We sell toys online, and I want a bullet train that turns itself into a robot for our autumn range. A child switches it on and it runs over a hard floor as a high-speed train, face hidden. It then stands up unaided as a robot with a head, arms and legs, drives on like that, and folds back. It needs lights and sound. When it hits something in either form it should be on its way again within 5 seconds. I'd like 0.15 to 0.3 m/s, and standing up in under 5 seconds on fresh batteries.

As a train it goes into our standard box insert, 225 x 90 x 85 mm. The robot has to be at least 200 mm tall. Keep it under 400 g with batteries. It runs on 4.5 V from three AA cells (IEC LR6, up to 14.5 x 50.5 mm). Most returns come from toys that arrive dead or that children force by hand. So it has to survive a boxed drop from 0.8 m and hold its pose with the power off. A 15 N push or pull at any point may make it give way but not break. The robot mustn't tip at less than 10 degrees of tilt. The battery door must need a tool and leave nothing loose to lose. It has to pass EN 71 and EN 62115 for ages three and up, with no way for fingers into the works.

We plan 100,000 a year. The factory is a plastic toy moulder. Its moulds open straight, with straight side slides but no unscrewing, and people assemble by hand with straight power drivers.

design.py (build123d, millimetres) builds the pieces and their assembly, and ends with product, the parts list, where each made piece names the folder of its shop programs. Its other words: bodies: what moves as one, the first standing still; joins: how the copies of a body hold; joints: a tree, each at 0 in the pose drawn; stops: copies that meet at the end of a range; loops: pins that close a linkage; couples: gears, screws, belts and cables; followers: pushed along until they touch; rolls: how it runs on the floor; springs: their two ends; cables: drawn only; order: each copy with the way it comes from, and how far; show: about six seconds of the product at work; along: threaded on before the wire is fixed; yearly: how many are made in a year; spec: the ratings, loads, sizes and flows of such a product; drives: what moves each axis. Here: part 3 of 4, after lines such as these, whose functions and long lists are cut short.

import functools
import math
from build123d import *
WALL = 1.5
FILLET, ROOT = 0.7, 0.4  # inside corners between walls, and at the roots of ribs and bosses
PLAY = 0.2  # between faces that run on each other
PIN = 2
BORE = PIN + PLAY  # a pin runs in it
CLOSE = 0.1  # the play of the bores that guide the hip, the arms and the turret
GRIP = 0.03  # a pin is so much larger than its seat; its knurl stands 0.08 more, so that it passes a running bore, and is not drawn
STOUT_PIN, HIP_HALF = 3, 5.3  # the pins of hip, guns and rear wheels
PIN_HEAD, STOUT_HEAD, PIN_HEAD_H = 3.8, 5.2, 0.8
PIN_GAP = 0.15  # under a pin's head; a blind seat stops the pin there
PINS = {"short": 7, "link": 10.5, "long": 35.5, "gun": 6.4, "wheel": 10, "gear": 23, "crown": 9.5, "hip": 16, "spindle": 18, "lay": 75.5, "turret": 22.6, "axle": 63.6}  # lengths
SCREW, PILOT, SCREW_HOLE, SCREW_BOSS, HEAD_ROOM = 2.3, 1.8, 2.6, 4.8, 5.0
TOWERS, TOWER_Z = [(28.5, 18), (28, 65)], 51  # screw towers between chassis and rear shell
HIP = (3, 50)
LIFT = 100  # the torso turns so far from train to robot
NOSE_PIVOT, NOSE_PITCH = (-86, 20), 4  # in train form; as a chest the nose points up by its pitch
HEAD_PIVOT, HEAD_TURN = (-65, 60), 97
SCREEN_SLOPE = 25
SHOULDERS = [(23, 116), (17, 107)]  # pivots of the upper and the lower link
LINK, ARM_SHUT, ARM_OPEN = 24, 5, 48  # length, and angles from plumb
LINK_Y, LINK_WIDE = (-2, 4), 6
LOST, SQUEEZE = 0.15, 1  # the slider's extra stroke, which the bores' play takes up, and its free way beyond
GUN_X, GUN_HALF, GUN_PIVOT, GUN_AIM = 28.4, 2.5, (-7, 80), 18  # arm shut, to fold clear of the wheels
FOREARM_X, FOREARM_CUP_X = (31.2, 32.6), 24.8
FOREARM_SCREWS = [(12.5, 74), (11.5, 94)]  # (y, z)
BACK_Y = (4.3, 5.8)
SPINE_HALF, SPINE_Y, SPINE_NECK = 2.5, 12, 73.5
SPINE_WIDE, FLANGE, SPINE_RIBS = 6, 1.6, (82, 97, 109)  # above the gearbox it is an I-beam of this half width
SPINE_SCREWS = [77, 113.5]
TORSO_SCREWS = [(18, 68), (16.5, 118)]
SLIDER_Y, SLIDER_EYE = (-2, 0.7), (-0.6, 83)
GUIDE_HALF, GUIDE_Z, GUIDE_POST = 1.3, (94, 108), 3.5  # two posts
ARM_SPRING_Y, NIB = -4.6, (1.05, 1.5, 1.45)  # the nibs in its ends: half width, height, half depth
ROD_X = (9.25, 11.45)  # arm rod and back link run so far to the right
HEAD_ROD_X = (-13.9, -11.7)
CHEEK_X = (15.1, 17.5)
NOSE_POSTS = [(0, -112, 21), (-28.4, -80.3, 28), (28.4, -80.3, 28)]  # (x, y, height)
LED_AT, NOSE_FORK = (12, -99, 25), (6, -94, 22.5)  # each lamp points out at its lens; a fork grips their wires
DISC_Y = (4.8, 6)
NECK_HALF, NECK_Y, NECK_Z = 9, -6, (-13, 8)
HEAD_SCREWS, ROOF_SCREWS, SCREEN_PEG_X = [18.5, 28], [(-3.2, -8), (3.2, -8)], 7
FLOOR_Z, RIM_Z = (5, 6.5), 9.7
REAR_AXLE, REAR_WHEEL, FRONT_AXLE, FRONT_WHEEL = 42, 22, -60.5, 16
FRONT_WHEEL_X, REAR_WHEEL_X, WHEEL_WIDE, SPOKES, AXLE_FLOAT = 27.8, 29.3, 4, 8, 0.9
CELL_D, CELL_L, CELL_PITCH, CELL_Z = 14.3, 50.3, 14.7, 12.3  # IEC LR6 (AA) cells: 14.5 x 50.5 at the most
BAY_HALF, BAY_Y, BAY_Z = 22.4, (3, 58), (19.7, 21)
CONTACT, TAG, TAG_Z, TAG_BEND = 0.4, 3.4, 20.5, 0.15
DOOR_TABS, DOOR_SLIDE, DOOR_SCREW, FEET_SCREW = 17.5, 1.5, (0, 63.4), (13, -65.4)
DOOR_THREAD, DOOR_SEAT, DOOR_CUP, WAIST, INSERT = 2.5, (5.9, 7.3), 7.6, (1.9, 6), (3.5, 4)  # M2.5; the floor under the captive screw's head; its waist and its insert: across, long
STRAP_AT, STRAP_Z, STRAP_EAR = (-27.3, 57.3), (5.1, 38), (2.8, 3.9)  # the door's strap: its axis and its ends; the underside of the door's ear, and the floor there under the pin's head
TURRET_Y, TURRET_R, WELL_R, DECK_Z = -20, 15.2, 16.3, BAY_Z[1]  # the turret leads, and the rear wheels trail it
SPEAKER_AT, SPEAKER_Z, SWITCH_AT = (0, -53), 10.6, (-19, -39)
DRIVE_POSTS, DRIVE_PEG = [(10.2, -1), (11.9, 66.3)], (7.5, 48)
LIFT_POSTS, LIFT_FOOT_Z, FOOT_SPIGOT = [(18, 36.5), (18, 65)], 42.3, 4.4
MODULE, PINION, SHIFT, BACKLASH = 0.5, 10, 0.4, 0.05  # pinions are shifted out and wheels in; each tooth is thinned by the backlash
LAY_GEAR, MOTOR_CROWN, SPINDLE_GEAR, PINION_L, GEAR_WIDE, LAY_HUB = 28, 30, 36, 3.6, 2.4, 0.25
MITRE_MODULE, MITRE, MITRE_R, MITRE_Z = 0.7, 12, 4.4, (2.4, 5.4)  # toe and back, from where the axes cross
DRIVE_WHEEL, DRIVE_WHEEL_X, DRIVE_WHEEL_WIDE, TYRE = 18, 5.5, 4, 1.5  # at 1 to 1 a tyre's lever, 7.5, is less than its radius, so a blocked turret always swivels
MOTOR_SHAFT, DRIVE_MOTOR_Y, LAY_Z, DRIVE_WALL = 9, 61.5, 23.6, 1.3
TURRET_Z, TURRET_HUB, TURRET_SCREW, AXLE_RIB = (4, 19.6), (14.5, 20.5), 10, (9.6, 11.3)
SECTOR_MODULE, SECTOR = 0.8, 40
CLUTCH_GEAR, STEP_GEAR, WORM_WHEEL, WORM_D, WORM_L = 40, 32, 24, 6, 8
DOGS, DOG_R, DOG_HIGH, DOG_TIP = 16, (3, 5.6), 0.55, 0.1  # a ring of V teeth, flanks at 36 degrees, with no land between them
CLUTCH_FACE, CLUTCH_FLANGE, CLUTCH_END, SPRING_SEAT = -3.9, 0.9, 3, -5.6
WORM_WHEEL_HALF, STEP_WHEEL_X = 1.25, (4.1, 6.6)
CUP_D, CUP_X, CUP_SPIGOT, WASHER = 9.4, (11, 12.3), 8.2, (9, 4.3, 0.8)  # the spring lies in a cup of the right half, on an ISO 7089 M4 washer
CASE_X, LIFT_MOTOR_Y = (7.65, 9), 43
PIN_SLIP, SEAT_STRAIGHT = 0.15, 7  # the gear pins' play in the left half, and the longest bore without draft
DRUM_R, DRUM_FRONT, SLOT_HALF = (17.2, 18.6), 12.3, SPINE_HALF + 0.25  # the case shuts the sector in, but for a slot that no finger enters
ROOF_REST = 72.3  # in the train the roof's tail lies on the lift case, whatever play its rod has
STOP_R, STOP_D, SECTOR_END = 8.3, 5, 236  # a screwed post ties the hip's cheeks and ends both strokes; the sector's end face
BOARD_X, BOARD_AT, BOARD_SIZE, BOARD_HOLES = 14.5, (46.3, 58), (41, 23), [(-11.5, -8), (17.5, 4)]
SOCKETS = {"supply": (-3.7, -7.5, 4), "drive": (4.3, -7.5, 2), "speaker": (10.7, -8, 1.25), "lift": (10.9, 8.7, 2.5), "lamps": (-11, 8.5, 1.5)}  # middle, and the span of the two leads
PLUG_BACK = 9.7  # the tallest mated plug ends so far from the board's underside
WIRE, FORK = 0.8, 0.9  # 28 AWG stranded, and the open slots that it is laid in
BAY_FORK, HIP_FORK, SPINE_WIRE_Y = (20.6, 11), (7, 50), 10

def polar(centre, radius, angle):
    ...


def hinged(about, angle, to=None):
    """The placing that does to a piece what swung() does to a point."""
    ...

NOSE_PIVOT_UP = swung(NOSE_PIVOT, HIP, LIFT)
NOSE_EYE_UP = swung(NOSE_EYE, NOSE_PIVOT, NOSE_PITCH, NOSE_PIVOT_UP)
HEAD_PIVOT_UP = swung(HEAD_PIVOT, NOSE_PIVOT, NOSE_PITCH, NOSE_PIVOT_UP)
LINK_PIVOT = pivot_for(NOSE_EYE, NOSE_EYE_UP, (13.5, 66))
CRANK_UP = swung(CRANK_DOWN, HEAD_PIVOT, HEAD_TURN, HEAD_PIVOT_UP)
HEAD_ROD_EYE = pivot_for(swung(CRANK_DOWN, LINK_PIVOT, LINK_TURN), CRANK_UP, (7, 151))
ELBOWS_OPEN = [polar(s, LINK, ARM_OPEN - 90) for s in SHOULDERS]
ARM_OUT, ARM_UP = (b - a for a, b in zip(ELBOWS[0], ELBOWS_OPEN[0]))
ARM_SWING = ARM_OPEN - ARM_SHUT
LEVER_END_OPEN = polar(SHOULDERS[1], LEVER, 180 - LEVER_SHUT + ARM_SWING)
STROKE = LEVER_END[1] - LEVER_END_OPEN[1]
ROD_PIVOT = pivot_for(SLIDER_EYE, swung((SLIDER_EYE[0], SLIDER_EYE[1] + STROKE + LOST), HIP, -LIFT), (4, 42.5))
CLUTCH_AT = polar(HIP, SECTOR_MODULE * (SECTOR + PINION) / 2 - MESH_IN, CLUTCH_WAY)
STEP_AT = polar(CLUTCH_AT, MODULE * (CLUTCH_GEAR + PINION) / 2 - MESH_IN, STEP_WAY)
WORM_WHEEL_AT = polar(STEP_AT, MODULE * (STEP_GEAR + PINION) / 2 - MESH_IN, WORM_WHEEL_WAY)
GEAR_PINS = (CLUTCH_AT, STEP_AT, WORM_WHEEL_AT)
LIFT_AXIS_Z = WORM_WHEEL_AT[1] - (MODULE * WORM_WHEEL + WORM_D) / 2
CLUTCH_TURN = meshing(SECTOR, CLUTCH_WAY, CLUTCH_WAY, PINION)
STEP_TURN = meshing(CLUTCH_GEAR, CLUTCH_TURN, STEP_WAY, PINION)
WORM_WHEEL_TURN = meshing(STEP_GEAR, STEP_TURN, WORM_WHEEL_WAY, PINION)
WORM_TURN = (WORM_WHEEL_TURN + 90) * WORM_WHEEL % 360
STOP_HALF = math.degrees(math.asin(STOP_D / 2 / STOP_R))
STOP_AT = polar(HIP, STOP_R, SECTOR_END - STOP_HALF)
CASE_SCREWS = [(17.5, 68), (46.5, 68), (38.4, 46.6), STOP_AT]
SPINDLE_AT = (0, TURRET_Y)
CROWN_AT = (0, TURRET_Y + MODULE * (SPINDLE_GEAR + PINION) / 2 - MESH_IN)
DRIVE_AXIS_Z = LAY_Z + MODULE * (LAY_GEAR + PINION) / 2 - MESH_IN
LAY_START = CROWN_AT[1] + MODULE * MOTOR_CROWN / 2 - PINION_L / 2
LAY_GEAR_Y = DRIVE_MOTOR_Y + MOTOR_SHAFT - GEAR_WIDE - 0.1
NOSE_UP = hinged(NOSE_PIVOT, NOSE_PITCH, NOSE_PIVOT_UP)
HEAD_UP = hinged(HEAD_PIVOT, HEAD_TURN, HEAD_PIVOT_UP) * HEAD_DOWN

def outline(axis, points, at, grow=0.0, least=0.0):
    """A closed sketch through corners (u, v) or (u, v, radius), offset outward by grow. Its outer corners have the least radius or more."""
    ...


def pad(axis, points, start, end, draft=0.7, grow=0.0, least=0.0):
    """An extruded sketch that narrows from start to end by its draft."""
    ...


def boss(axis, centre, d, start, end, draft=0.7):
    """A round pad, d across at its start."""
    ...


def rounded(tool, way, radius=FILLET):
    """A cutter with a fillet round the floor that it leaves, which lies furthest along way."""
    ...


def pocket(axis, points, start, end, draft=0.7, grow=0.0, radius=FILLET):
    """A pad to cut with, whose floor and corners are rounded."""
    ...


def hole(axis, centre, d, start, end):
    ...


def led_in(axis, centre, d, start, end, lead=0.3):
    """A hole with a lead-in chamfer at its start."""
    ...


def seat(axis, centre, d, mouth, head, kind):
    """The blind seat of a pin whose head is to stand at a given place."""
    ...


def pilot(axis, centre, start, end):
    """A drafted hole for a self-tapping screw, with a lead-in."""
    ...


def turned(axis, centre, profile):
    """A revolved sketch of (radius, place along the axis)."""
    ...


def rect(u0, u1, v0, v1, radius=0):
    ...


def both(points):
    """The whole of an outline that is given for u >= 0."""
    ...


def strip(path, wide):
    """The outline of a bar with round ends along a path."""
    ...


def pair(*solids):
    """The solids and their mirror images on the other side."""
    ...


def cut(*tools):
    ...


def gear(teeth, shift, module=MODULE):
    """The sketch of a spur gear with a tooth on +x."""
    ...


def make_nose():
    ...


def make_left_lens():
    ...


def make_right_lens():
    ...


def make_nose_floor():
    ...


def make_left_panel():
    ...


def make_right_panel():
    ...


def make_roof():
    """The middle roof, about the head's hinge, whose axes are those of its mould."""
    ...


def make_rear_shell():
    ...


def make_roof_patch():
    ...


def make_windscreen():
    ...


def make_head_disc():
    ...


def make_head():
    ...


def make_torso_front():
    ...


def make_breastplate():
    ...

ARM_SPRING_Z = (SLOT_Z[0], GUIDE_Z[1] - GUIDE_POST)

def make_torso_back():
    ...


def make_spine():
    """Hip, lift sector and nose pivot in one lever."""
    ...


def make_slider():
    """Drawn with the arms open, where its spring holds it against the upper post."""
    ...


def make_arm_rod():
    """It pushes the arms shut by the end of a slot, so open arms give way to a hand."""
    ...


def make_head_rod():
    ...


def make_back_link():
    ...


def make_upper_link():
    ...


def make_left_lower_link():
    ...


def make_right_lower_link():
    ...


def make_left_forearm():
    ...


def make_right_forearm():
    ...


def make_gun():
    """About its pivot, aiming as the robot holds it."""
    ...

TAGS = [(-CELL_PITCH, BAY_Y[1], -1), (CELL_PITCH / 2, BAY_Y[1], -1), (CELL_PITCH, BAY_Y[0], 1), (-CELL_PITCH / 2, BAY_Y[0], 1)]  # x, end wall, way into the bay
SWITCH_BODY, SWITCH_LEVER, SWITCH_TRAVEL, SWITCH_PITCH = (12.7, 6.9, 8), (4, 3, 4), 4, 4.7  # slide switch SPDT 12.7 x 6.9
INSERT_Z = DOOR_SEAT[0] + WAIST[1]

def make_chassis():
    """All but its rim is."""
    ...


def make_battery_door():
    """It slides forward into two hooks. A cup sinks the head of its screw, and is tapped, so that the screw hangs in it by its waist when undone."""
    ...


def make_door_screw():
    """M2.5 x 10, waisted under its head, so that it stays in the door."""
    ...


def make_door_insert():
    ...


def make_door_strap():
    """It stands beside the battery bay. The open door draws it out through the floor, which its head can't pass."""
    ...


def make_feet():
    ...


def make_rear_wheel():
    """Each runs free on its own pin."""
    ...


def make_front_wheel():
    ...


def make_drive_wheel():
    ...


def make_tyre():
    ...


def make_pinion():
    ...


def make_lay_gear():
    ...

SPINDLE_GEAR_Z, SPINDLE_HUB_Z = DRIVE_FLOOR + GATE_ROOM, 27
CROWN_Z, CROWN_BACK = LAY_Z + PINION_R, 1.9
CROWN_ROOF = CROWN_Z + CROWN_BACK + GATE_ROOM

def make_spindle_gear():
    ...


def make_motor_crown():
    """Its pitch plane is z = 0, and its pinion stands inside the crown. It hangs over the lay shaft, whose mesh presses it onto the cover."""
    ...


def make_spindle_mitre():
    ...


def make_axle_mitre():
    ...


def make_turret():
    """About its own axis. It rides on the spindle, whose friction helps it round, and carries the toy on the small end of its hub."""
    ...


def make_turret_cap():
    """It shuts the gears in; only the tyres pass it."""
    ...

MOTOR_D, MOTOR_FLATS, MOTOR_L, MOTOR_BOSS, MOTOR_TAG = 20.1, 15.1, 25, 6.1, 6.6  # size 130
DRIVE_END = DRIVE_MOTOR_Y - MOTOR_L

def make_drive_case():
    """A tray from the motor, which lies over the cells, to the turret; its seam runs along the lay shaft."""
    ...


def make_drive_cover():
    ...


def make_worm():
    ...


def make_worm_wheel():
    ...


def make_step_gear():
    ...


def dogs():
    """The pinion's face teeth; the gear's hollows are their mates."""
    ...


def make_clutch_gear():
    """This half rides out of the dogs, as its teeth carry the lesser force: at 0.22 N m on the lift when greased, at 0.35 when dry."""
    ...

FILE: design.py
def make_clutch_pinion():
    with BuildPart() as pinion:
        extrude(Pos(0, 0, CLUTCH_FACE + 0.5) * gear(PINION, SHIFT, SECTOR_MODULE), CLUTCH_END - CLUTCH_FACE - 0.5)
        add([hole("z", (0, 0), 2 * DOG_R[1] + 0.5, CLUTCH_FACE, CLUTCH_FACE + CLUTCH_FLANGE), *dogs()])
        cut(hole("z", (0, 0), BORE, -9, 9))
    return pinion.part


def make_thrust_washer():
    outer, bore, thick = WASHER
    return coil(outer, (outer - bore) / 2, thick)


def coil(outer, wire, long):
    with BuildPart() as spring:
        Cylinder(outer / 2, long, align=(Align.CENTER, Align.CENTER, Align.MIN))
        Hole(outer / 2 - wire)
    return spring.part


CLUTCH_SPRING, CELL_SPRING = (7, 0.7, CUP_X[0] - WASHER[2] + SPRING_SEAT), (4.8, 0.4, BAY_Y[1] - BAY_Y[0] - CELL_L - 2 * CONTACT - 0.3)  # outside, wire, fitted length
ARM_SPRING = (4.7, 0.4, ARM_SPRING_Z[1] - ARM_SPRING_Z[0])


def make_clutch_spring():
    return coil(*CLUTCH_SPRING)


def make_arm_spring():
    return coil(*ARM_SPRING)


def make_cell_spring():
    return coil(*CELL_SPRING)


LIFT_END = LIFT_MOTOR_Y + MOTOR_L
MOTOR_TOP = LIFT_AXIS_Z + MOTOR_D / 2 + 0.15
LIFT_CASE = [(10, 34.4), (30, 34.4, 6), (35.6, LIFT_FOOT_Z, 2), (LIFT_END + 1.4, LIFT_FOOT_Z, 1), (LIFT_END + 1.4, MOTOR_TOP + 1.4, 1), (50.5, MOTOR_TOP + 1.4, 1), (48.5, 71.3, 2), (20, 71.3), (19, ROOF_REST), (16.6, ROOF_REST, 1), (9.5, 67)]
LIFT_ROOM = [(8, 35.8), (28.9, 35.8, 4.6), (33.3, 41.9), (34.8, 49.2), (LIFT_MOTOR_Y - 1.4, 49.2), (LIFT_MOTOR_Y - 1.4, 59), (43.6, 59), (43.6, 69.9, 1), (20.4, 69.9), (19.6, 65), (15, 61.5), (8, 61.5)]
DRUM_FAN = [(-4.6, 25), (25, 25), (25, 75), (-6.9, 75), (-6.9, 50), (-0.9, 42), (-1.1, 35.2), (-4.6, 34.3)]  # the torso swings through the rest


def drum(start, end, inset=0.0, fan=DRUM_FAN):
    """The case round the sector and in front of the hip."""
    return [boss("x", HIP, 2 * (DRUM_R[1] - inset), start, end) & pad("x", fan, start, end, 0.7, -inset), boss("x", HIP, 2 * (DRUM_FRONT - inset), start, end)]


def lift_room(side):
    """Room for the gears, the slot that the spine swings in, and room for the motor with its bearings and tags."""
    inner, seam, slot = side * CASE_X[0], -side * 0.1, side * SLOT_HALF
    swing = [(-12, 36), (SPINE_Y + 2.7, 45), (SPINE_Y + 2.7, 75), (-12, 75)]
    gears = pad("x", LIFT_ROOM, -0.1, CASE_X[0], least=FILLET + 0.2).fuse(*drum(-0.1, CASE_X[0], DRUM_R[1] - DRUM_R[0], [*DRUM_FAN[1:-2], (-1.3, 25)]))
    return [pair(rounded(gears.solid(), (1, 0, 0)))[side < 0], boss("x", HIP, 2 * DRUM_R[0], seam, slot), pad("x", swing, seam, slot),
            pocket("x", rect(LIFT_MOTOR_Y - 0.05, LIFT_END + 0.1, 2 * LIFT_AXIS_Z - MOTOR_TOP, MOTOR_TOP), seam, inner, 0.55, 0.075),
            hole("y", (0, LIFT_AXIS_Z), MOTOR_BOSS + 0.1, LIFT_MOTOR_Y - 2, LIFT_END + 2),
            *(pad("y", rect(-2.5, 2.5, LIFT_AXIS_Z + s * 5, LIFT_AXIS_Z + s * 9), LIFT_END - 0.5, LIFT_END + 2, 0) for s in (1, -1))]


def thrust_faces(side):
    """How far from the middle each gear pin enters this half."""
    return (CLUTCH_END + 0.03, STEP_WHEEL_X[1] + PLAY, CASE_X[0]) if side > 0 else (CUP_SPIGOT, CASE_X[0], WORM_WHEEL_HALF + PLAY)


def pin_seats(side):
    """The pins are pressed into the right half down to the floors of their seats. The left slips over them, with room for the scatter of their distances."""
    hip_fit, fit, spare = (CLOSE, PIN_SLIP, 0.1) if side > 0 else (-GRIP, -GRIP, 0)
    floor, r = PINS["gear"] / 2 + spare, (PIN + fit) / 2

    def gear_seat(p, mouth):
        """Beyond its straight length a seat has draft."""
        start = max(mouth + 0.4, floor - SEAT_STRAIGHT)
        flare = (start - mouth - 0.4) * math.tan(math.radians(1))
        profile = [(0, mouth), (r + 0.4, mouth), *([(r + flare, mouth + 0.4)] if flare > 0.001 else []), (r, start), (r, floor), (0, floor)]
        return turned("x", p, [(radius, side * x) for radius, x in profile])

    return [*map(gear_seat, GEAR_PINS, thrust_faces(side)), led_in("x", HIP, STOUT_PIN + hip_fit, side * (HIP_HALF + CLOSE), side * (PINS["hip"] / 2 + spare), 0.4)]


def lift_case(side):
    """One half: a plate with a rim all round."""
    inner, outer = (side * x for x in CASE_X)
    with BuildPart() as half:
        add([pad("x", LIFT_CASE, 0, outer), *drum(0, outer)])
        cut(*lift_room(side))
        add([boss("x", HIP, 7, inner + side * 0.5, side * (HIP_HALF + CLOSE)), *(boss("x", p, 4.8, outer - side * 0.5, side * CUP_X[1]) for p in GEAR_PINS)])
        add([boss("x", p, 4.6, inner + side * 0.5, side * face) for p, face in zip(GEAR_PINS, thrust_faces(side)) if face < CASE_X[0]])  # the gears run on these
        add(pad("x", strip([STOP_AT, polar(HIP, DRUM_FRONT - 2.4, SECTOR_END - STOP_HALF)], 4), inner + side * 0.5, side * SLOT_HALF))  # it ties the stop into the rim
        for x, y in LIFT_POSTS:  # feet, with gussets, and spigots that drop into the posts
            gusset = [(outer - side * 0.5, LIFT_FOOT_Z + 1), (side * (x - 2.8), LIFT_FOOT_Z + 1), (side * (x - 2.8), LIFT_FOOT_Z + 2.1), (outer - side * 0.5, LIFT_FOOT_Z + 7)]
            add(pad("x", rect(y - 2.8, y - 1.4, 30, 60), outer - side * 0.5, side * x, 0.55) & pad("y", gusset, y - 3, y, 0))
            add(pad("x", rect(y - 3.2, y + 3, LIFT_FOOT_Z - 1, LIFT_FOOT_Z + 2.09), outer - side * 0.5, side * (x + 3), 0.55) & pad("z", rect(-30, 30, 0, 80), LIFT_FOOT_Z, 50, 0))
            add(boss("z", (side * x, y), FOOT_SPIGOT, LIFT_FOOT_Z, LIFT_FOOT_Z - 0.8, 8))
            cut(hole("z", (side * x, y), SCREW_HOLE, LIFT_FOOT_Z - 1, LIFT_FOOT_Z + 3))
        if side > 0:
            holes, (y, z) = [(BOARD_AT[0] + u, BOARD_AT[1] + v) for u, v in BOARD_HOLES], HIP_FORK
            add([boss("x", STOP_AT, STOP_D + 0.2, inner + 0.5, SLOT_HALF), *(boss("x", p, SCREW_BOSS + 0.2, outer - 0.5, BOARD_X) for p in holes)])
            add([pad("x", rect(y - 1.5, y + 1.5, z + s * FORK / 2, z + s * (FORK / 2 + 1.2)), outer - 0.5, outer + 2.6) for s in (1, -1)])  # the lamps' wires pass the hip in this fork, outside the case
            cut(*(pilot("x", p, BOARD_X, inner - 0.5) for p in holes), *(boss("x", p, SCREW_HOLE + 0.1, 0, 10, 0.6) for p in CASE_SCREWS))
        else:
            add([boss("x", STOP_AT, STOP_D - 0.1, SLOT_HALF, inner - 0.5, -0.55), boss("x", CLUTCH_AT, CUP_D + 2.6, outer + 0.5, -CUP_X[1]), *(boss("x", p, 5, inner - 0.5, -3.4) for p in (ROD_PIVOT, LINK_PIVOT))])
            cut(boss("x", CLUTCH_AT, CUP_D + 0.1, inner, -CUP_X[0]))
            add(boss("x", CLUTCH_AT, WASHER[1] - 0.15, -CUP_X[0] - 0.1, -CUP_SPIGOT))
            cut(*(seat("x", p, PIN, outer, -ROD_X[1] - PIN_GAP, "short") for p in (ROD_PIVOT, LINK_PIVOT)), *(pilot("x", p, SLOT_HALF * (p == STOP_AT), -10) for p in CASE_SCREWS))
        cut(*pin_seats(side))
    return half.part


def make_left_lift_case():
    return lift_case(1)


def make_right_lift_case():
    return lift_case(-1)


# ---- Steel pins and axles, knurled where they are pressed in
def pin(d, long, headed=False):
    """From z = 0 down; a head stands above z = 0."""
    with BuildPart() as shaft:
        Cylinder(d / 2, long, align=(Align.CENTER, Align.CENTER, Align.MAX))
        chamfer(shaft.edges().filter_by(GeomType.CIRCLE).sort_by(Axis.Z)[:1 if headed else 2], 0.3)
        if headed:
            Cylinder((PIN_HEAD if d == PIN else STOUT_HEAD) / 2, PIN_HEAD_H, align=(Align.CENTER, Align.CENTER, Align.MIN))
            chamfer(shaft.edges().sort_by(Axis.Z)[-1], 0.3)
    return shaft.part


def make_short_pin():
    return pin(PIN, PINS["short"], True)


def make_link_pin():
    return pin(PIN, PINS["link"], True)


def make_long_pin():
    return pin(PIN, PINS["long"], True)


def make_gear_pin():
    return pin(PIN, PINS["gear"])


def make_hip_pin():
    return pin(STOUT_PIN, PINS["hip"])


def make_gun_pin():
    return pin(STOUT_PIN, PINS["gun"], True)


def make_wheel_pin():
    return pin(STOUT_PIN, PINS["wheel"], True)


def make_lay_shaft():
    return pin(PIN, PINS["lay"])


def make_crown_pin():
    return pin(PIN, PINS["crown"])


def make_spindle():
    return pin(PIN, PINS["spindle"])


def make_turret_axle():
    return pin(PIN, PINS["turret"])


def make_axle():
    return pin(PIN, PINS["axle"])


# ---- Electrics
def contact_half(cells):
    return (cells - 1) * CELL_PITCH / 2 + 5


def contact_outline(cells, tag):
    """A plate for one or two cells, with a straight tag."""
    half, low, high = contact_half(cells), FLOOR_Z[0] + 0.3 - CELL_Z, BAY_Z[0] - CELL_Z
    return both([(half, low, 1), (half, high, 1), (TAG / 2, high, 0.2), (TAG / 2, high + tag)])


END_TAG, BRIDGE_TAG, SOLDER_EYE, EYE_D = 3.9, 1.8, 2.2, 1.2  # lengths beyond the bend
TAG_UNDER = TAG_Z + 0.05 - CELL_Z


def contact(cells, tag):
    """Its tag is pushed through the bay's roof and bent over the end wall."""
    with BuildPart() as plate:
        extrude(Face(outline("z", contact_outline(cells, 0.5), 0)), CONTACT, dir=(0, 0, 1))
        top = TAG_UNDER + CONTACT
        add(pad("x", [(TAG_UNDER - 1, 0), (TAG_UNDER, 0, TAG_BEND), (TAG_UNDER, -tag), (top, -tag), (top, CONTACT, TAG_BEND + CONTACT), (TAG_UNDER - 1, CONTACT)], -TAG / 2, TAG / 2, 0))
    return plate.part


def make_end_contact():
    with BuildPart() as end:
        add(contact(1, END_TAG))
        cut(hole("y", (0, -SOLDER_EYE), EYE_D, TAG_UNDER - 1, TAG_UNDER + 1))
    return end.part


def make_bridge_contact():
    return contact(2, BRIDGE_TAG)


def make_board():
    with BuildPart() as board:
        Box(*BOARD_SIZE, 1.6, align=(Align.CENTER, Align.CENTER, Align.MIN))
        with Locations(*BOARD_HOLES):
            Hole(1.35)
    return board.part


def make_cell():
    with BuildPart() as cell:
        Cylinder(CELL_D / 2, CELL_L - 1.2, align=(Align.CENTER, Align.CENTER, Align.MIN))
        chamfer(cell.edges().filter_by(GeomType.CIRCLE), 0.4)
        Cylinder(2.55, CELL_L, align=(Align.CENTER, Align.CENTER, Align.MIN))
    return cell.part


def make_lamp():
    with BuildPart() as led:
        add(turned("z", (0, 0), [(0, 0), (1.9, 0), (1.9, 1), (1.5, 1), (1.5, 3.66), (0, 3.66)]))
        with Locations((0, 0, 3.66)):
            Sphere(1.5)
        Box(3, 0.5, 4, align=(Align.CENTER, Align.CENTER, Align.MAX))
    return led.part


def make_motor():
    """The shaft points to +z from the can's front on z = 0; the flats face y."""
    top = Align.CENTER, Align.CENTER, Align.MAX
    with BuildPart() as motor:
        for less, start, long in ((0, 0, MOTOR_L - 5), (1, 5 - MOTOR_L, 5)):  # can and end cap
            with BuildSketch(Plane.XY.offset(start)):
                Circle((MOTOR_D - less) / 2)
                Rectangle(MOTOR_D + 1, MOTOR_FLATS - less, mode=Mode.INTERSECT)
            extrude(amount=-long)
        fillet(motor.faces().sort_by(Axis.Z)[-1].edges(), 0.9)
        Cylinder(MOTOR_BOSS / 2, 1.6, align=(Align.CENTER, Align.CENTER, Align.MIN))
        Cylinder(PIN / 2 + 0.02, 5.2, mode=Mode.SUBTRACT)
        with Locations((0, 0, -MOTOR_L)):
            Cylinder(MOTOR_BOSS / 2, 1.5, align=top)
        with Locations((-MOTOR_TAG, 0, -MOTOR_L), (MOTOR_TAG, 0, -MOTOR_L)):
            Box(0.4, 2, 3, align=top)
    return motor.part


def make_motor_shaft():
    with BuildPart() as shaft:
        with Locations((0, 0, -2.5)):
            Cylinder(PIN / 2, MOTOR_SHAFT + 2.5, align=(Align.CENTER, Align.CENTER, Align.MIN))
        chamfer(shaft.edges().group_by(Axis.Z)[-1], 0.2)
    return shaft.part


def make_speaker():
    """The rim's front lies on z = 0; the magnet points to -z."""
    with BuildPart() as speaker:
        add(turned("z", (0, 0), [(0, -1.1), (4.9, -2), (9.2, -0.5), (12, -0.4), (12, 0), (14, 0), (14, -1.1), (11.7, -1.1), (11.4, -3.1), (6.75, -3.1), (6.75, -5), (0, -5)]))
        with Locations((0, -8.9, -3.4)):
            Box(5.1, 3.6, 0.8)  # solder pads
    return speaker.part


def make_switch():
    """The lever's face lies on z = 0; the pins point to -z."""
    with BuildPart() as body:
        Box(*SWITCH_BODY, align=(Align.CENTER, Align.CENTER, Align.MAX))
        Box(SWITCH_LEVER[0] + SWITCH_TRAVEL + 0.2, SWITCH_LEVER[1] + 0.2, 2, mode=Mode.SUBTRACT)
        with Locations((0, 0, -SWITCH_BODY[2] - 1.2)), GridLocations(SWITCH_PITCH, 1, 3, 1):
            Box(1.2, 0.4, 4)
    return body.part

def make_switch_lever():
    with BuildPart() as lever:
        with Locations((-SWITCH_TRAVEL / 2, 0, -0.95)):
            Box(*SWITCH_LEVER[:2], SWITCH_LEVER[2] + 0.95, align=(Align.CENTER, Align.CENTER, Align.MIN))
    return lever.part


def tapping_screw(long):
    with BuildPart() as screw:
        add(turned("z", (0, 0), [(0, -long), (0.25, -long), (SCREW / 2, 1.84 - long), (SCREW / 2, 0), (2.2, 0), (2.2, 1.1), (1.45, 1.91), (0, 1.91)]))
        with Locations((0, 0, 1.9)), PolarLocations(0, 2, angular_range=180):
            Box(2.3, 0.55, 1.8, mode=Mode.SUBTRACT)
    return screw.part


def make_screw():
    return tapping_screw(8)


def make_long_screw():
    return tapping_screw(16)


# ---- Placing
def facing(at, way, turn=0):
    """A round piece at a point, its z along way; along x, its own x and y are the robot's y and z."""
    across = (0, 1, 0) if way[0] else (1, 0, 0)
    return Location(Plane(at, x_dir=across, z_dir=way)) * Rot(0, 0, turn)


X, Y, Z, NEG_X, NEG_Y, NEG_Z = (1, 0, 0), (0, 1, 0), (0, 0, 1), (-1, 0, 0), (0, -1, 0), (0, 0, -1)
STAND = Rot(0, 0, -90)
SIDES = (1, -1)
ARM = [Pos(s * ARM_OUT, 0, ARM_UP) for s in SIDES]
PANEL = [arm * hinged(HIP, LIFT) for arm in ARM]
TURRET = Pos(*SPINDLE_AT, 0)
LIFT_MOTOR = facing((0, LIFT_MOTOR_Y, LIFT_AXIS_Z), NEG_Y, 90)
DRIVE_MOTOR = facing((0, DRIVE_MOTOR_Y, DRIVE_AXIS_Z), Y)
SWITCH = facing((*SWITCH_AT, FLOOR_Z[1]), NEG_Z, 90)
BOARD = facing((BOARD_X, *BOARD_AT), X)
CONTACTS = [Location(Plane((x, y + 0.15 * way, CELL_Z), x_dir=(-way, 0, 0), z_dir=(0, way, 0))) for x, y, way in TAGS]
CELLS = [(-CELL_PITCH, -1), (0, 1), (CELL_PITCH, -1)]  # x, and the way that the plus pole points
CELL_END = {1: BAY_Y[0] + 0.15 + CONTACT, -1: BAY_Y[1] - 0.15 - CONTACT}

if __name__ == "__main__":
    short_pin, link_pin, long_pin, gear_pin = make_short_pin(), make_link_pin(), make_long_pin(), make_gear_pin()
    gun_pin, wheel_pin, screw, long_screw = make_gun_pin(), make_wheel_pin(), make_screw(), make_long_screw()
    motor, motor_shaft, pinion, cell, cell_spring, lamp_ = make_motor(), make_motor_shaft(), make_pinion(), make_cell(), make_cell_spring(), make_lamp()
    rear_wheel, front_wheel, drive_wheel, tyre = make_rear_wheel(), make_front_wheel(), make_drive_wheel(), make_tyre()
    upper_link, gun, end_contact, bridge_contact = make_upper_link(), make_gun(), make_end_contact(), make_bridge_contact()
    assembly = Compound(children=[
        STAND * make_chassis(),  # Chassis-1
        STAND * make_battery_door(),  # Battery door-1
        STAND * make_feet(),  # Feet-1
        STAND * make_rear_shell(),  # Rear shell-1
        STAND * make_roof_patch(),  # Roof patch-1
        STAND * facing((PINS["axle"] / 2, FRONT_AXLE, FRONT_WHEEL / 2), X) * make_axle(),  # Axle-1
        *[STAND * facing((s * (REAR_WHEEL_X + WHEEL_WIDE + PIN_GAP), REAR_AXLE, REAR_WHEEL / 2), (s, 0, 0)) * wheel_pin for s in SIDES],  # Wheel pin
        *[STAND * facing((s * REAR_WHEEL_X, REAR_AXLE, REAR_WHEEL / 2), (s, 0, 0)) * rear_wheel for s in SIDES],  # Rear wheel
        *[STAND * facing((s * FRONT_WHEEL_X, FRONT_AXLE, FRONT_WHEEL / 2), (s, 0, 0)) * front_wheel for s in SIDES],  # Front wheel
        STAND * facing((*DOOR_SCREW, DOOR_SEAT[0]), NEG_Z) * make_door_screw(),  # Door screw-1
        STAND * facing((*DOOR_SCREW, INSERT_Z), NEG_Z) * make_door_insert(),  # Door insert-1
        STAND * make_door_strap(),  # Door strap-1
        *[STAND * place * end_contact for place in CONTACTS[::2]],  # End contact
        *[STAND * place * bridge_contact for place in CONTACTS[1::2]],  # Bridge contact
        *[STAND * facing((x, CELL_END[way], CELL_Z), (0, way, 0)) * cell_spring for x, way in CELLS],  # Cell spring
        *[STAND * facing((x, CELL_END[way] + way * CELL_SPRING[2], CELL_Z), (0, way, 0)) * cell for x, way in CELLS],  # Cell
        STAND * facing((*SPEAKER_AT, SPEAKER_Z), NEG_Z, 90) * make_speaker(),  # Speaker-1
        STAND * SWITCH * make_switch(),  # Switch-1
        STAND * SWITCH * make_switch_lever(),  # Switch lever-1
        STAND * BOARD * make_board(),  # Board-1
        STAND * make_drive_case(),  # Drive case-1
        STAND * make_drive_cover(),  # Drive cover-1
        STAND * DRIVE_MOTOR * motor,  # Motor-1
        STAND * DRIVE_MOTOR * motor_shaft,  # Motor shaft-1
        STAND * DRIVE_MOTOR * Pos(0, 0, MOTOR_SHAFT - PINION_L) * Rot(0, 0, 90) * pinion,  # Pinion-1
        STAND * facing((0, LAY_START, LAY_Z), NEG_Y) * make_lay_shaft(),  # Lay shaft-1
        STAND * facing((0, LAY_GEAR_Y, LAY_Z), Y, 180 / LAY_GEAR) * make_lay_gear(),  # Lay gear-1
        STAND * facing((0, LAY_START + PINION_L, LAY_Z), NEG_Y, 90) * pinion,  # Pinion-2
        STAND * facing((*CROWN_AT, CROWN_Z), NEG_Z) * make_motor_crown(),  # Motor crown-1
        STAND * Pos(*CROWN_AT, CROWN_ROOF + DRIVE_WALL) * make_crown_pin(),  # Crown pin-1
        STAND * Pos(*SPINDLE_AT, DRIVE_WHEEL / 2 + MITRE_Z[0] + PINS["spindle"]) * make_spindle(),  # Spindle-1
        STAND * Pos(*SPINDLE_AT, SPINDLE_GEAR_Z) * make_spindle_gear(),  # Spindle gear-1
        STAND * Pos(*SPINDLE_AT, DRIVE_WHEEL / 2) * make_spindle_mitre(),  # Spindle mitre-1
        STAND * TURRET * make_turret(),  # Turret-1
        STAND * TURRET * make_turret_cap(),  # Turret cap-1
        STAND * TURRET * facing((PINS["turret"] / 2, 0, DRIVE_WHEEL / 2), X) * make_turret_axle(),  # Turret axle-1
        STAND * TURRET * facing((0, 0, DRIVE_WHEEL / 2), X, 180 / MITRE) * make_axle_mitre(),  # Axle mitre-1
        *[STAND * TURRET * facing((s * (DRIVE_WHEEL_X + DRIVE_WHEEL_WIDE), 0, DRIVE_WHEEL / 2), (-s, 0, 0)) * drive_wheel for s in SIDES],  # Drive wheel
        *[STAND * TURRET * facing((s * DRIVE_WHEEL_X, 0, DRIVE_WHEEL / 2), (s, 0, 0)) * tyre for s in SIDES],  # Tyre
        STAND * make_left_lift_case(),  # Left lift case-1
        STAND * make_right_lift_case(),  # Right lift case-1
        STAND * LIFT_MOTOR * motor,  # Motor-2
        STAND * LIFT_MOTOR * motor_shaft,  # Motor shaft-2
        STAND * facing((0, WORM_WHEEL_AT[0], LIFT_AXIS_Z), NEG_Y, 90 + WORM_TURN) * make_worm(),  # Worm-1
        STAND * facing((0, *WORM_WHEEL_AT), X, WORM_WHEEL_TURN) * make_worm_wheel(),  # Worm wheel-1
        STAND * facing((0, *STEP_AT), X, STEP_TURN) * make_step_gear(),  # Step gear-1
        STAND * facing((0, *CLUTCH_AT), X, CLUTCH_TURN) * make_clutch_gear(),  # Clutch gear-1
        STAND * facing((0, *CLUTCH_AT), X, CLUTCH_TURN) * make_clutch_pinion(),  # Clutch pinion-1
        STAND * facing((SPRING_SEAT, *CLUTCH_AT), NEG_X) * make_clutch_spring(),  # Clutch spring-1
        STAND * facing((-CUP_X[0], *CLUTCH_AT), X) * make_thrust_washer(),  # Thrust washer-1
        *[STAND * facing((PINS["gear"] / 2, *p), X) * gear_pin for p in GEAR_PINS],  # Gear pin
        STAND * facing((PINS["hip"] / 2, *HIP), X) * make_hip_pin(),  # Hip pin-1
        STAND * make_spine(),  # Spine-1
        STAND * make_torso_back(),  # Torso back-1
        STAND * make_torso_front(),  # Torso front-1
        STAND * make_breastplate(),  # Breastplate-1
        STAND * make_slider(),  # Slider-1
        STAND * Pos(0, ARM_SPRING_Y, ARM_SPRING_Z[0]) * make_arm_spring(),  # Arm spring-1
        STAND * make_arm_rod(),  # Arm rod-1
        STAND * make_back_link(),  # Back link-1
        STAND * make_head_rod(),  # Head rod-1
        *[STAND * Pos(s * SHOULDERS[0][0], 0, SHOULDERS[0][1]) * Rot(0, -s * ARM_OPEN, 0) * upper_link for s in SIDES],  # Upper link
        STAND * Pos(SHOULDERS[1][0], 0, SHOULDERS[1][1]) * Rot(0, -ARM_OPEN, 0) * make_left_lower_link(),  # Left lower link-1
        STAND * Pos(-SHOULDERS[1][0], 0, SHOULDERS[1][1]) * Rot(0, ARM_OPEN, 0) * make_right_lower_link(),  # Right lower link-1
        STAND * ARM[0] * make_left_forearm(),  # Left forearm-1
        STAND * ARM[1] * make_right_forearm(),  # Right forearm-1
        STAND * PANEL[0] * make_left_panel(),  # Left panel-1
        STAND * PANEL[1] * make_right_panel(),  # Right panel-1
        *[STAND * arm * Pos(s * GUN_X, *GUN_PIVOT) * gun for s, arm in zip(SIDES, ARM)],  # Gun
        STAND * NOSE_UP * make_nose_floor(),  # Nose floor-1
        STAND * NOSE_UP * make_nose(),  # Nose-1
        STAND * NOSE_UP * make_left_lens(),  # Left lens-1
        STAND * NOSE_UP * make_right_lens(),  # Right lens-1
        *[STAND * NOSE_UP * facing((s * LED_AT[0], *LED_AT[1:]), (s, 0, 0)) * lamp_ for s in SIDES],  # Lamp
        STAND * HEAD_UP * make_head_disc(),  # Head disc-1
        STAND * HEAD_UP * make_head(),  # Head-1
        STAND * HEAD_UP * make_windscreen(),  # Windscreen-1
        STAND * HEAD_UP * make_roof(),  # Roof-1
        *[STAND * facing((s * x, LINK_Y[0] - PIN_GAP, z), NEG_Y) * link_pin for s in SIDES for x, z in SHOULDERS + ELBOWS_OPEN],  # Link pin
        *[STAND * facing((-ROD_X[1] - PIN_GAP, *p), NEG_X) * short_pin for p in (ROD_PIVOT, SLIDER_EYE, LINK_PIVOT)],  # Short pin
        STAND * facing((-CHEEK_X[1], *NOSE_EYE_UP), NEG_X) * short_pin,  # Short pin-4
        *[STAND * facing((HEAD_ROD_X[0] - PIN_GAP, *p), NEG_X) * short_pin for p in (HEAD_ROD_EYE, CRANK_UP)],  # Short pin
        STAND * facing((*STRAP_AT, STRAP_EAR[1] - PIN_GAP), NEG_Z) * short_pin,  # Short pin-7
        *[STAND * arm * facing((s * (FOREARM_X[1] + 0.1), *GUN_PIVOT), (s, 0, 0)) * gun_pin for s, arm in zip(SIDES, ARM)],  # Gun pin
        STAND * facing((CHEEK_X[1] - 0.1, *NOSE_PIVOT_UP), X) * long_pin,  # Long pin-1
        STAND * facing((CHEEK_X[1] - 0.5, *HEAD_PIVOT_UP), X) * long_pin,  # Long pin-2
        *[STAND * facing((s * x, y, TOWER_Z - WALL), NEG_Z) * screw for x, y in TOWERS for s in SIDES],  # Screw
        *[STAND * facing((s * FEET_SCREW[0], FEET_SCREW[1], FLOOR_Z[1] + 1), NEG_Z) * screw for s in SIDES],  # Screw
        *[STAND * facing((s * x, y, LIFT_FOOT_Z + 2), Z) * screw for x, y in LIFT_POSTS for s in SIDES],  # Screw
        *[STAND * TURRET * facing((0, s * TURRET_SCREW, TURRET_Z[0] + 0.9), NEG_Z) * screw for s in SIDES],  # Screw
        *[STAND * facing((0, BACK_Y[0], z), NEG_Y) * screw for z in SPINE_SCREWS],  # Screw
        *[STAND * facing((s * x, BACK_Y[1], z), Y) * screw for x, z in TORSO_SCREWS for s in SIDES],  # Screw
        *[STAND * NOSE_UP * facing((x, y, z - WALL), NEG_Z) * screw for x, y, z in NOSE_POSTS],  # Screw
        *[STAND * HEAD_UP * facing((x, NECK_Y, z), NEG_Y) * screw for x, z in ROOF_SCREWS],  # Screw
        *[STAND * HEAD_UP * facing((0, DISC_Y[1], z), Y) * screw for z in HEAD_SCREWS],  # Screw
        *[STAND * BOARD * Pos(*p, 1.6) * screw for p in BOARD_HOLES],  # Screw
        *[STAND * arm * facing((s * FOREARM_CUP_X, *p), (-s, 0, 0)) * screw for s, arm in zip(SIDES, ARM) for p in FOREARM_SCREWS],  # Screw
        *[STAND * facing((s * x, y, LAY_Z + 1.4), Z) * long_screw for x, y in DRIVE_POSTS for s in SIDES],  # Long screw
        *[STAND * facing((CASE_X[1], *p), X) * long_screw for p in CASE_SCREWS],  # Long screw
    ])


# ---- The product
def named(name, *numbers):
    return [f"{name}-{n}" for n in numbers]


def place_of(place, point):
    return list((place * Pos(*point)).position)


def stood(point):
    """A point or direction of the robot, in the product's frame."""
    return [round(c, 4) for c in place_of(STAND, point)]


def hinge(name, on, moves, at, axis=X, **more):
    return {"name": name, "type": "hinge", "on": on, "moves": moves, "at": stood(at), "axis": stood(axis), **more}


def slide(name, on, at, axis, stroke):
    return hinge(name, on, name, at, axis, type="slide", range=[0, stroke])


def pinned(first, second, at, axis=X, **more):
    return {"between": [first, second], "at": stood(at), "axis": stood(axis), **more}


def geared(follows, drive, ratio, *between):
    return {"follows": follows, "drive": drive, "ratio": ratio, "between": list(between)}


def put(copies, way=None, travel=30, path=None):
    step = {"put": [copies] if isinstance(copies, str) else copies}
    if path:
        return step | {"path": [stood(move) for move in path]}
    return step | {"from": stood(way), "travel": travel} if way else step


def group(name, *steps):
    return {"group": name, "steps": list(steps)}


def wire(colour, *points):
    """A wire through points (body, x, y, z), or (x, y, z) on the base."""
    bodies, spots = zip(*((p[0], Vector(*p[1:])) if len(p) > 3 else ("base", Vector(*p)) for p in points))
    ways = [(b - a).normalized() for a, b in zip(spots, spots[1:])]
    return {"d": WIRE, "finish": f"{colour} plastic", "through": [[body, stood(p), stood((a + b).normalized())] for body, p, a, b in zip(bodies, spots, ways[:1] + ways, ways + ways[-1:])]}


def plugged(socket, pin_):
    """The last two points of a wire: the plug's back, and the pad."""
    u, v, span = SOCKETS[socket]
    return [place_of(BOARD, (u + span * (pin_ - 1.5), v, z)) for z in (PLUG_BACK, 1.6)]


def solder_eye(k):
    return place_of(CONTACTS[k], (0, TAG_UNDER + CONTACT / 2, -SOLDER_EYE))


def in_nose(*point):
    return ("nose", *place_of(NOSE_UP, point))


def lamp_lead(side, pin_):
    return in_nose(side * (LED_AT[0] - 3.7), LED_AT[1] + 2.5 * (1.5 - pin_), LED_AT[2])


def lamp_wire(colour, pin_):
    """The loom is made up with lamps and plug, and laid into open forks: past the hip's axis outside the gearbox, up the spine's channel and over the nose's boss."""
    s = pin_ - 1.5
    case, spine, (x, y, z) = CASE_X[1] + 1.1 + 0.9 * s, SPINE_HALF + 2 + 0.9 * s, NOSE_FORK
    plug = plugged("lamps", pin_)
    neck = [polar(NOSE_PIVOT_UP, long, -48) for long in (26, 15)]
    return wire(colour, *plug[::-1], (26.6, plug[0][1] - 1, 63.5), (22.5, 25 + s, 60), (16, 19.5 + s, 57), (case + 0.8, 15, 54.5), *((case, HIP_FORK[0] + off, HIP_FORK[1] + rise) for off, rise in ((3.5, 0.3), (1.5, 0), (-1.5, 0), (-3.5, 0.5))),
                ("torso", case + 0.4, 2, 56), ("torso", case + 0.4, 7.5, 67), ("torso", spine + 2.5, SPINE_WIRE_Y, 71.8), *(("torso", spine, SPINE_WIRE_Y, at) for at in (SPINE_NECK + 1.8, *SPINE_RIBS, 118)),
                *(("torso", spine, *p) for p in neck), ("torso", spine + 3.4, *polar(NOSE_PIVOT_UP, 10, -46)), ("torso", spine + 3.6, *polar(NOSE_PIVOT_UP, 5.6, -10)), ("torso", spine + 3, *polar(NOSE_PIVOT_UP, 5.2, 50)),
                *(in_nose(x, y + off, z + 0.9 * s) for off in (2.5, 0.8, -0.8, -2.5)), lamp_lead(1, pin_))


def foot_wire(colour, lane, socket, pin_, *start):
    """From under the feet, through the fork on the bay's roof, to the board."""
    x, y = BAY_FORK[0] + 0.88 * lane, BAY_FORK[1]
    plug = plugged(socket, pin_)
    return wire(colour, *start, (x, -26, 18.5), (x, -8, 19), (x, 0, 22), (x, y, 21.8), (x, 24, 22.2), (x + 4.5, 31, 26), (27 + 0.5 * lane, plug[0][1] - 2, 40), (26.8, plug[0][1], 47.5), *plug)


def made_of(material, finish, *names, **more):
    return {name: {"folder": name.lower().replace(" ", "_"), "material": material, "finish": finish, **more} for name in names}


ARM_PLAY = 1.5  # degrees that the slider's extra stroke and its slots add
HANDS = [(1, "left", "Left", 1), (-1, "right", "Right", 2)]
NOSE_DOWN, NOSE_AHEAD = (list(Vector(*v).rotate(Axis.X, -NOSE_PITCH)) for v in (NEG_Z, NEG_Y))
HEAD_BACK = list(Vector(*Y).rotate(Axis.X, 90 + SCREEN_SLOPE - HEAD_TURN))
HEAD_AHEAD = [-c for c in HEAD_BACK]
SWITCH_ON = (SWITCH_AT[0], SWITCH_AT[1] - SWITCH_PITCH)  # the pin that the lever, pushed forward, joins to the middle one
MOTOR = "small brushed DC motor 130, 6 V, 12500 rpm"
SLIDE_SWITCH = "slide switch SPDT 3 A, 12.7 x 6.9, 4 mm travel"
WHITE, BLACK, NATURAL = "#f4f4f8 plastic", "black plastic", "#ece6d2 plastic"

product = {
    "name": "Transforming bullet-train robot toy",
    "yearly": 100000,
    "pieces": {
        **made_of("ABS", WHITE, "Nose", "Nose floor", "Roof", "Left panel", "Right panel", "Rear shell", "Torso front", "Feet"),
        **made_of("ABS", BLACK, "Chassis", "Battery door", "Windscreen", "Torso back", "Upper link", "Left lower link", "Right lower link", "Left forearm", "Right forearm",
                  "Turret cap", "Left lift case", "Right lift case"),
        **made_of("ABS", "#1590e6 plastic", "Breastplate"),
        **made_of("ABS", "chrome", "Head", "Head disc", "Gun", "Roof patch"),
        **made_of("PC", "clear", "Left lens", "Right lens"),
        **made_of("PP", BLACK, "Rear wheel", "Front wheel", "Drive wheel"),
        **made_of("TPE", "black rubber", "Tyre"),
        **made_of("PA6", BLACK, "Turret", "Door strap"),
        **made_of("PA6", NATURAL, "Worm", "Step gear", "Clutch pinion", "Motor crown", "Lay gear", "Axle mitre"),
        **made_of("acetal (POM)", BLACK, "Spine", "Slider", "Arm rod", "Head rod", "Back link", "Drive case", "Drive cover"),
        **made_of("acetal (POM)", NATURAL, "Pinion", "Spindle gear", "Spindle mitre", "Worm wheel", "Clutch gear"),
        **made_of("cold-heading steel C10C", "nickel", "Short pin", "Link pin", "Long pin", "Gun pin", "Wheel pin", "Gear pin", "Hip pin", "Crown pin", "Spindle", "Lay shaft", "Turret axle", "Axle"),
        **made_of("steel DC01", "nickel", "End contact", "Bridge contact", set=True),
        **made_of("spring steel", "nickel", "Cell spring"),
        **made_of("stainless steel 304", "stainless steel", "Clutch spring", "Arm spring"),
        **made_of("FR4", "green plastic", "Board"),
        "Motor": {"bought": MOTOR, "material": "steel", "finish": "zinc steel", "grams": 16.6},
        "Motor shaft": {"bought": MOTOR, "material": "steel", "finish": "steel", "grams": 0.3},
        "Speaker": {"bought": "mylar speaker 16 ohm 0.5 W, 28 across", "material": "steel", "finish": "zinc steel", "grams": 5.5},
        "Switch": {"bought": SLIDE_SWITCH, "material": "steel", "finish": "zinc steel", "grams": 1.5},
        "Switch lever": {"bought": SLIDE_SWITCH, "material": "acetal (POM)", "finish": BLACK, "grams": 0.3},
        "Cell": {"bought": "CELL AA", "grams": 23},
        "Lamp": {"bought": "LED 3"},
        "Screw": {"bought": "TAPPING 2.3x8"},
        "Long screw": {"bought": "TAPPING 2.3x16"},
        "Door screw": {"bought": "captive pan head screw M2.5 x 10, waisted", "material": "steel", "finish": "zinc steel", "grams": 0.5,
                       "threads": [{"male": True, "d": DOOR_THREAD, "pitch": 0.45, "from": [0, 0, -WAIST[1]], "to": [0, 0, -WAIST[1] - INSERT[1]]}]},
        "Door insert": {"bought": "INSERT M2.5x4"},
        "Thrust washer": {"bought": "ISO7089 M4"},
    },
    "bodies": {
        "base": ["Chassis-1"],
        "torso": ["Spine-1", "Torso back-1", "Torso front-1", "Breastplate-1", "Arm spring-1", *named("Screw", *range(13, 19)), *named("Link pin", 1, 2, 5, 6)],
        "nose": ["Nose floor-1", "Nose-1", "Left lens-1", "Right lens-1", *named("Lamp", 1, 2), *named("Long pin", 1, 2), *named("Screw", 19, 20, 21)],
        "head": ["Head disc-1", "Head-1", "Windscreen-1", "Roof-1", "Short pin-6", *named("Screw", *range(22, 26))],
        "back link": ["Back link-1", *named("Short pin", 4, 5)],
        "head rod": ["Head rod-1"],
        "arm rod": ["Arm rod-1"],
        "slider": ["Slider-1", "Short pin-2"],
        **{f"{side} {part}": copies for _, side, Side, n in HANDS for part, copies in (
            ("upper link", [f"Upper link-{n}"]),
            ("lower link", [f"{Side} lower link-1"]),
            ("arm", [f"{Side} forearm-1", f"{Side} panel-1", *named("Link pin", 4 * n - 1, 4 * n), *named("Screw", 26 + 2 * n, 27 + 2 * n)]),
            ("gun", [f"Gun-{n}", f"Gun pin-{n}"]),
            ("rear wheel", [f"Rear wheel-{n}"]))},
        "clutch": ["Clutch gear-1", "Clutch pinion-1"],  # one body while the dogs hold; over 0.22 N m at the lift the gear rides out of them
        "step gear": ["Step gear-1"],
        "worm wheel": ["Worm wheel-1"],
        "lift rotor": ["Worm-1", "Motor shaft-2"],
        "turret": ["Turret-1", "Turret cap-1", *named("Screw", 11, 12)],
        "drive wheels": ["Turret axle-1", "Axle mitre-1", *named("Drive wheel", 1, 2), *named("Tyre", 1, 2)],
        "spindle": ["Spindle-1", "Spindle gear-1", "Spindle mitre-1"],
        "motor crown": ["Motor crown-1"],
        "lay shaft": ["Lay shaft-1", "Lay gear-1", "Pinion-2"],
        "drive rotor": ["Motor shaft-1", "Pinion-1"],
        "front wheels": ["Axle-1", *named("Front wheel", 1, 2)],
        "switch": ["Switch lever-1"],
    },
    "joins": [
        *([pin_, seat, "press"] for seat, pins in {
            "Torso back-1": named("Link pin", 1, 2, 5, 6), "Left forearm-1": named("Link pin", 3, 4), "Right forearm-1": named("Link pin", 7, 8),
            "Slider-1": ["Short pin-2"], "Right lift case-1": [*named("Short pin", 1, 3), "Hip pin-1", *named("Gear pin", 1, 2, 3)], "Chassis-1": [*named("Wheel pin", 1, 2), "Door insert-1"],
            "Back link-1": named("Short pin", 4, 5), "Head disc-1": ["Short pin-6"], "Gun-1": ["Gun pin-1"], "Gun-2": ["Gun pin-2"], "Nose floor-1": named("Long pin", 1, 2),
            "Drive case-1": ["Crown pin-1"], "Spindle-1": ["Spindle gear-1", "Spindle mitre-1"], "Lay shaft-1": ["Lay gear-1", "Pinion-2"], "Motor shaft-1": ["Pinion-1"], "Motor shaft-2": ["Worm-1"],
            "Turret axle-1": ["Axle mitre-1", *named("Drive wheel", 1, 2)], "Drive wheel-1": ["Tyre-1"], "Drive wheel-2": ["Tyre-2"],
            "Axle-1": named("Front wheel", 1, 2), "Door strap-1": ["Short pin-7"]}.items() for pin_ in pins),
        *([f"{kind} contact-{n}", "Chassis-1", "stake"] for kind in ("End", "Bridge") for n in (1, 2)),
        *([piece, seat, "glue"] for seat, pieces in {
            "Rear shell-1": ["Roof patch-1"], "Torso front-1": ["Breastplate-1"], "Nose-1": ["Left lens-1", "Right lens-1"], "Head disc-1": ["Windscreen-1"],
            "Nose floor-1": named("Lamp", 1, 2), "Chassis-1": ["Speaker-1", "Switch-1"]}.items() for piece in pieces),
        ["Cell spring-1", "End contact-1", "solder"], ["Cell spring-2", "Bridge contact-2", "solder"], ["Cell spring-3", "Bridge contact-1", "solder"],
    ],
    "joints": [
        hinge("lift", "base", "torso", (0, *HIP), range=[0, LIFT]),
        hinge("nose", "torso", "nose", (0, *NOSE_PIVOT_UP), range=[NOSE_PITCH - LIFT, 0]),
        hinge("head", "nose", "head", (0, *HEAD_PIVOT_UP), range=[0, HEAD_TURN - NOSE_PITCH]),
        hinge("back link", "base", "back link", (-sum(ROD_X) / 2, *LINK_PIVOT)),
        hinge("head rod", "back link", "head rod", (sum(HEAD_ROD_X) / 2, *HEAD_ROD_EYE)),
        hinge("arm rod", "base", "arm rod", (-sum(ROD_X) / 2, *ROD_PIVOT)),
        slide("slider", "torso", (0, sum(SLIDER_Y) / 2, sum(GUIDE_Z) / 2), Z, STROKE + LOST + 0.02),
        *(joint for s, side, _, _ in HANDS for joint in (
            hinge(f"{side} shoulder", "torso", f"{side} lower link", (s * SHOULDERS[1][0], 1, SHOULDERS[1][1]), (0, s, 0), range=[-0.5, ARM_SWING + ARM_PLAY]),
            hinge(f"{side} upper link", "torso", f"{side} upper link", (s * SHOULDERS[0][0], 1, SHOULDERS[0][1]), (0, s, 0), range=[-0.5, ARM_SWING + ARM_PLAY]),
            hinge(f"{side} elbow", f"{side} lower link", f"{side} arm", (s * ELBOWS_OPEN[1][0], 1, ELBOWS_OPEN[1][1]), (0, s, 0), range=[-ARM_SWING - ARM_PLAY, 0.5]),
            hinge(f"{side} gun", f"{side} arm", f"{side} gun", (s * (FOREARM_X[0] + ARM_OUT), GUN_PIVOT[0], GUN_PIVOT[1] + ARM_UP), range=[-78, 0]),
            hinge(f"{side} rear wheel", "base", f"{side} rear wheel", (s * (REAR_WHEEL_X + WHEEL_WIDE / 2), REAR_AXLE, REAR_WHEEL / 2)))),
        hinge("clutch", "base", "clutch", (0, *CLUTCH_AT)),
        hinge("step gear", "base", "step gear", (0, *STEP_AT)),
        hinge("worm wheel", "base", "worm wheel", (0, *WORM_WHEEL_AT)),
        hinge("lift rotor", "base", "lift rotor", (0, LIFT_MOTOR_Y, LIFT_AXIS_Z), NEG_Y),
        hinge("spindle", "base", "spindle", (*SPINDLE_AT, DECK_Z), Z),
        hinge("turret", "spindle", "turret", (*SPINDLE_AT, sum(TURRET_HUB) / 2), Z),
        hinge("drive wheels", "turret", "drive wheels", (*SPINDLE_AT, DRIVE_WHEEL / 2)),
        hinge("motor crown", "base", "motor crown", (*CROWN_AT, CROWN_Z), Z),
        hinge("lay shaft", "base", "lay shaft", (0, DRIVE_END, LAY_Z), Y),
        hinge("drive rotor", "base", "drive rotor", (0, DRIVE_MOTOR_Y, DRIVE_AXIS_Z), Y),
        hinge("front wheels", "base", "front wheels", (0, FRONT_AXLE, FRONT_WHEEL / 2), Z, type="turn-slide", about=stood(X), range={"slide": [0, AXLE_FLOAT]}, holds_by="load"),  # the floor lifts the axle in its slots
        slide("switch", "base", (*SWITCH_AT, FLOOR_Z[1]), NEG_Y, SWITCH_TRAVEL),
    ],
    "stops": [{"joint": "lift", "at": at, "between": ["Spine-1", "Right lift case-1"]} for at in (0, LIFT)]
    + [{"joint": "front wheels.slide", "at": at, "between": ["Axle-1", "Chassis-1"]} for at in (0, AXLE_FLOAT)]
    + [{"joint": f"{side} gun", "at": 0, "between": [f"Gun-{n}", f"{Side} forearm-1"]} for _, side, Side, n in HANDS],
    "loops": [
        pinned("back link", "nose", (-sum(CHEEK_X) / 2, *NOSE_EYE_UP)),
        pinned("head rod", "head", (sum(HEAD_ROD_X) / 2, *CRANK_UP)),
        pinned("arm rod", "slider", (-sum(ROD_X) / 2, *SLIDER_EYE)),  # the arm spring keeps the pin at the end of the rod's slot, which only a squeezing hand opens
        *(loop for s, side, _, _ in HANDS for loop in (
            pinned("slider", f"{side} lower link", (s * LEVER_END_OPEN[0], sum(SLIDER_Y) / 2, LEVER_END_OPEN[1]), Y, type="slot", along=stood(X)),
            pinned(f"{side} upper link", f"{side} arm", (s * ELBOWS_OPEN[0][0], 1, ELBOWS_OPEN[0][1]), Y))),
    ],
    "couples": [
        geared("clutch", "lift", -SECTOR / PINION, "Clutch pinion-1", "Spine-1"),
        geared("step gear", "clutch", -CLUTCH_GEAR / PINION, "Step gear-1", "Clutch gear-1"),
        geared("worm wheel", "step gear", -STEP_GEAR / PINION, "Worm wheel-1", "Step gear-1"),
        geared("lift rotor", "worm wheel", WORM_WHEEL, "Worm-1", "Worm wheel-1"),
        geared("drive wheels", "turret", 1, "Axle mitre-1", "Spindle mitre-1"),
        geared("motor crown", "spindle", -SPINDLE_GEAR / PINION, "Motor crown-1", "Spindle gear-1"),
        geared("lay shaft", "motor crown", -MOTOR_CROWN / PINION, "Pinion-2", "Motor crown-1"),
        geared("drive rotor", "lay shaft", -LAY_GEAR / PINION, "Pinion-1", "Lay gear-1"),
    ],
    "followers": [{"joint": f"{side} gun", "between": [f"Gun-{n}", f"{Side} lower link-1"], "toward": 1} for _, side, Side, n in HANDS],
    # At 4.5 V each motor gives 0.7 mN m at 6900 rpm, 2.6 at stall, and 9400 rpm free. The lift's gears pass a fifth of that, the spindle's seven tenths; the lift's peak is its clutch's.
    # The gears, the pins and the turret's thrust face are greased.
    "drives": [
        {"joint": "lift", "by": ["Motor-2", "Motor shaft-2"], "rated": 0.15, "peak": 0.22, "speed": 40},
        {"joint": "spindle", "by": ["Motor-1", "Motor shaft-1"], "rated": 0.015, "peak": 0.055, "speed": 1370},
    ],
    "rolls": {"along": stood(NEG_Y), "wheels": [["drive wheels", "Tyre-1"], ["left rear wheel", "Rear wheel-1"], ["right rear wheel", "Rear wheel-2"], ["front wheels.turn", "Front wheel-1"]], "driven_by": "drive wheels"},
    "springs": [{"copy": "Clutch spring-1", "from": ["clutch", stood((SPRING_SEAT, *CLUTCH_AT))], "to": ["base", stood((WASHER[2] - CUP_X[0], *CLUTCH_AT))]},
                {"copy": "Arm spring-1", "from": ["slider", stood((0, ARM_SPRING_Y, ARM_SPRING_Z[0]))], "to": ["torso", stood((0, ARM_SPRING_Y, ARM_SPRING_Z[1]))]}],
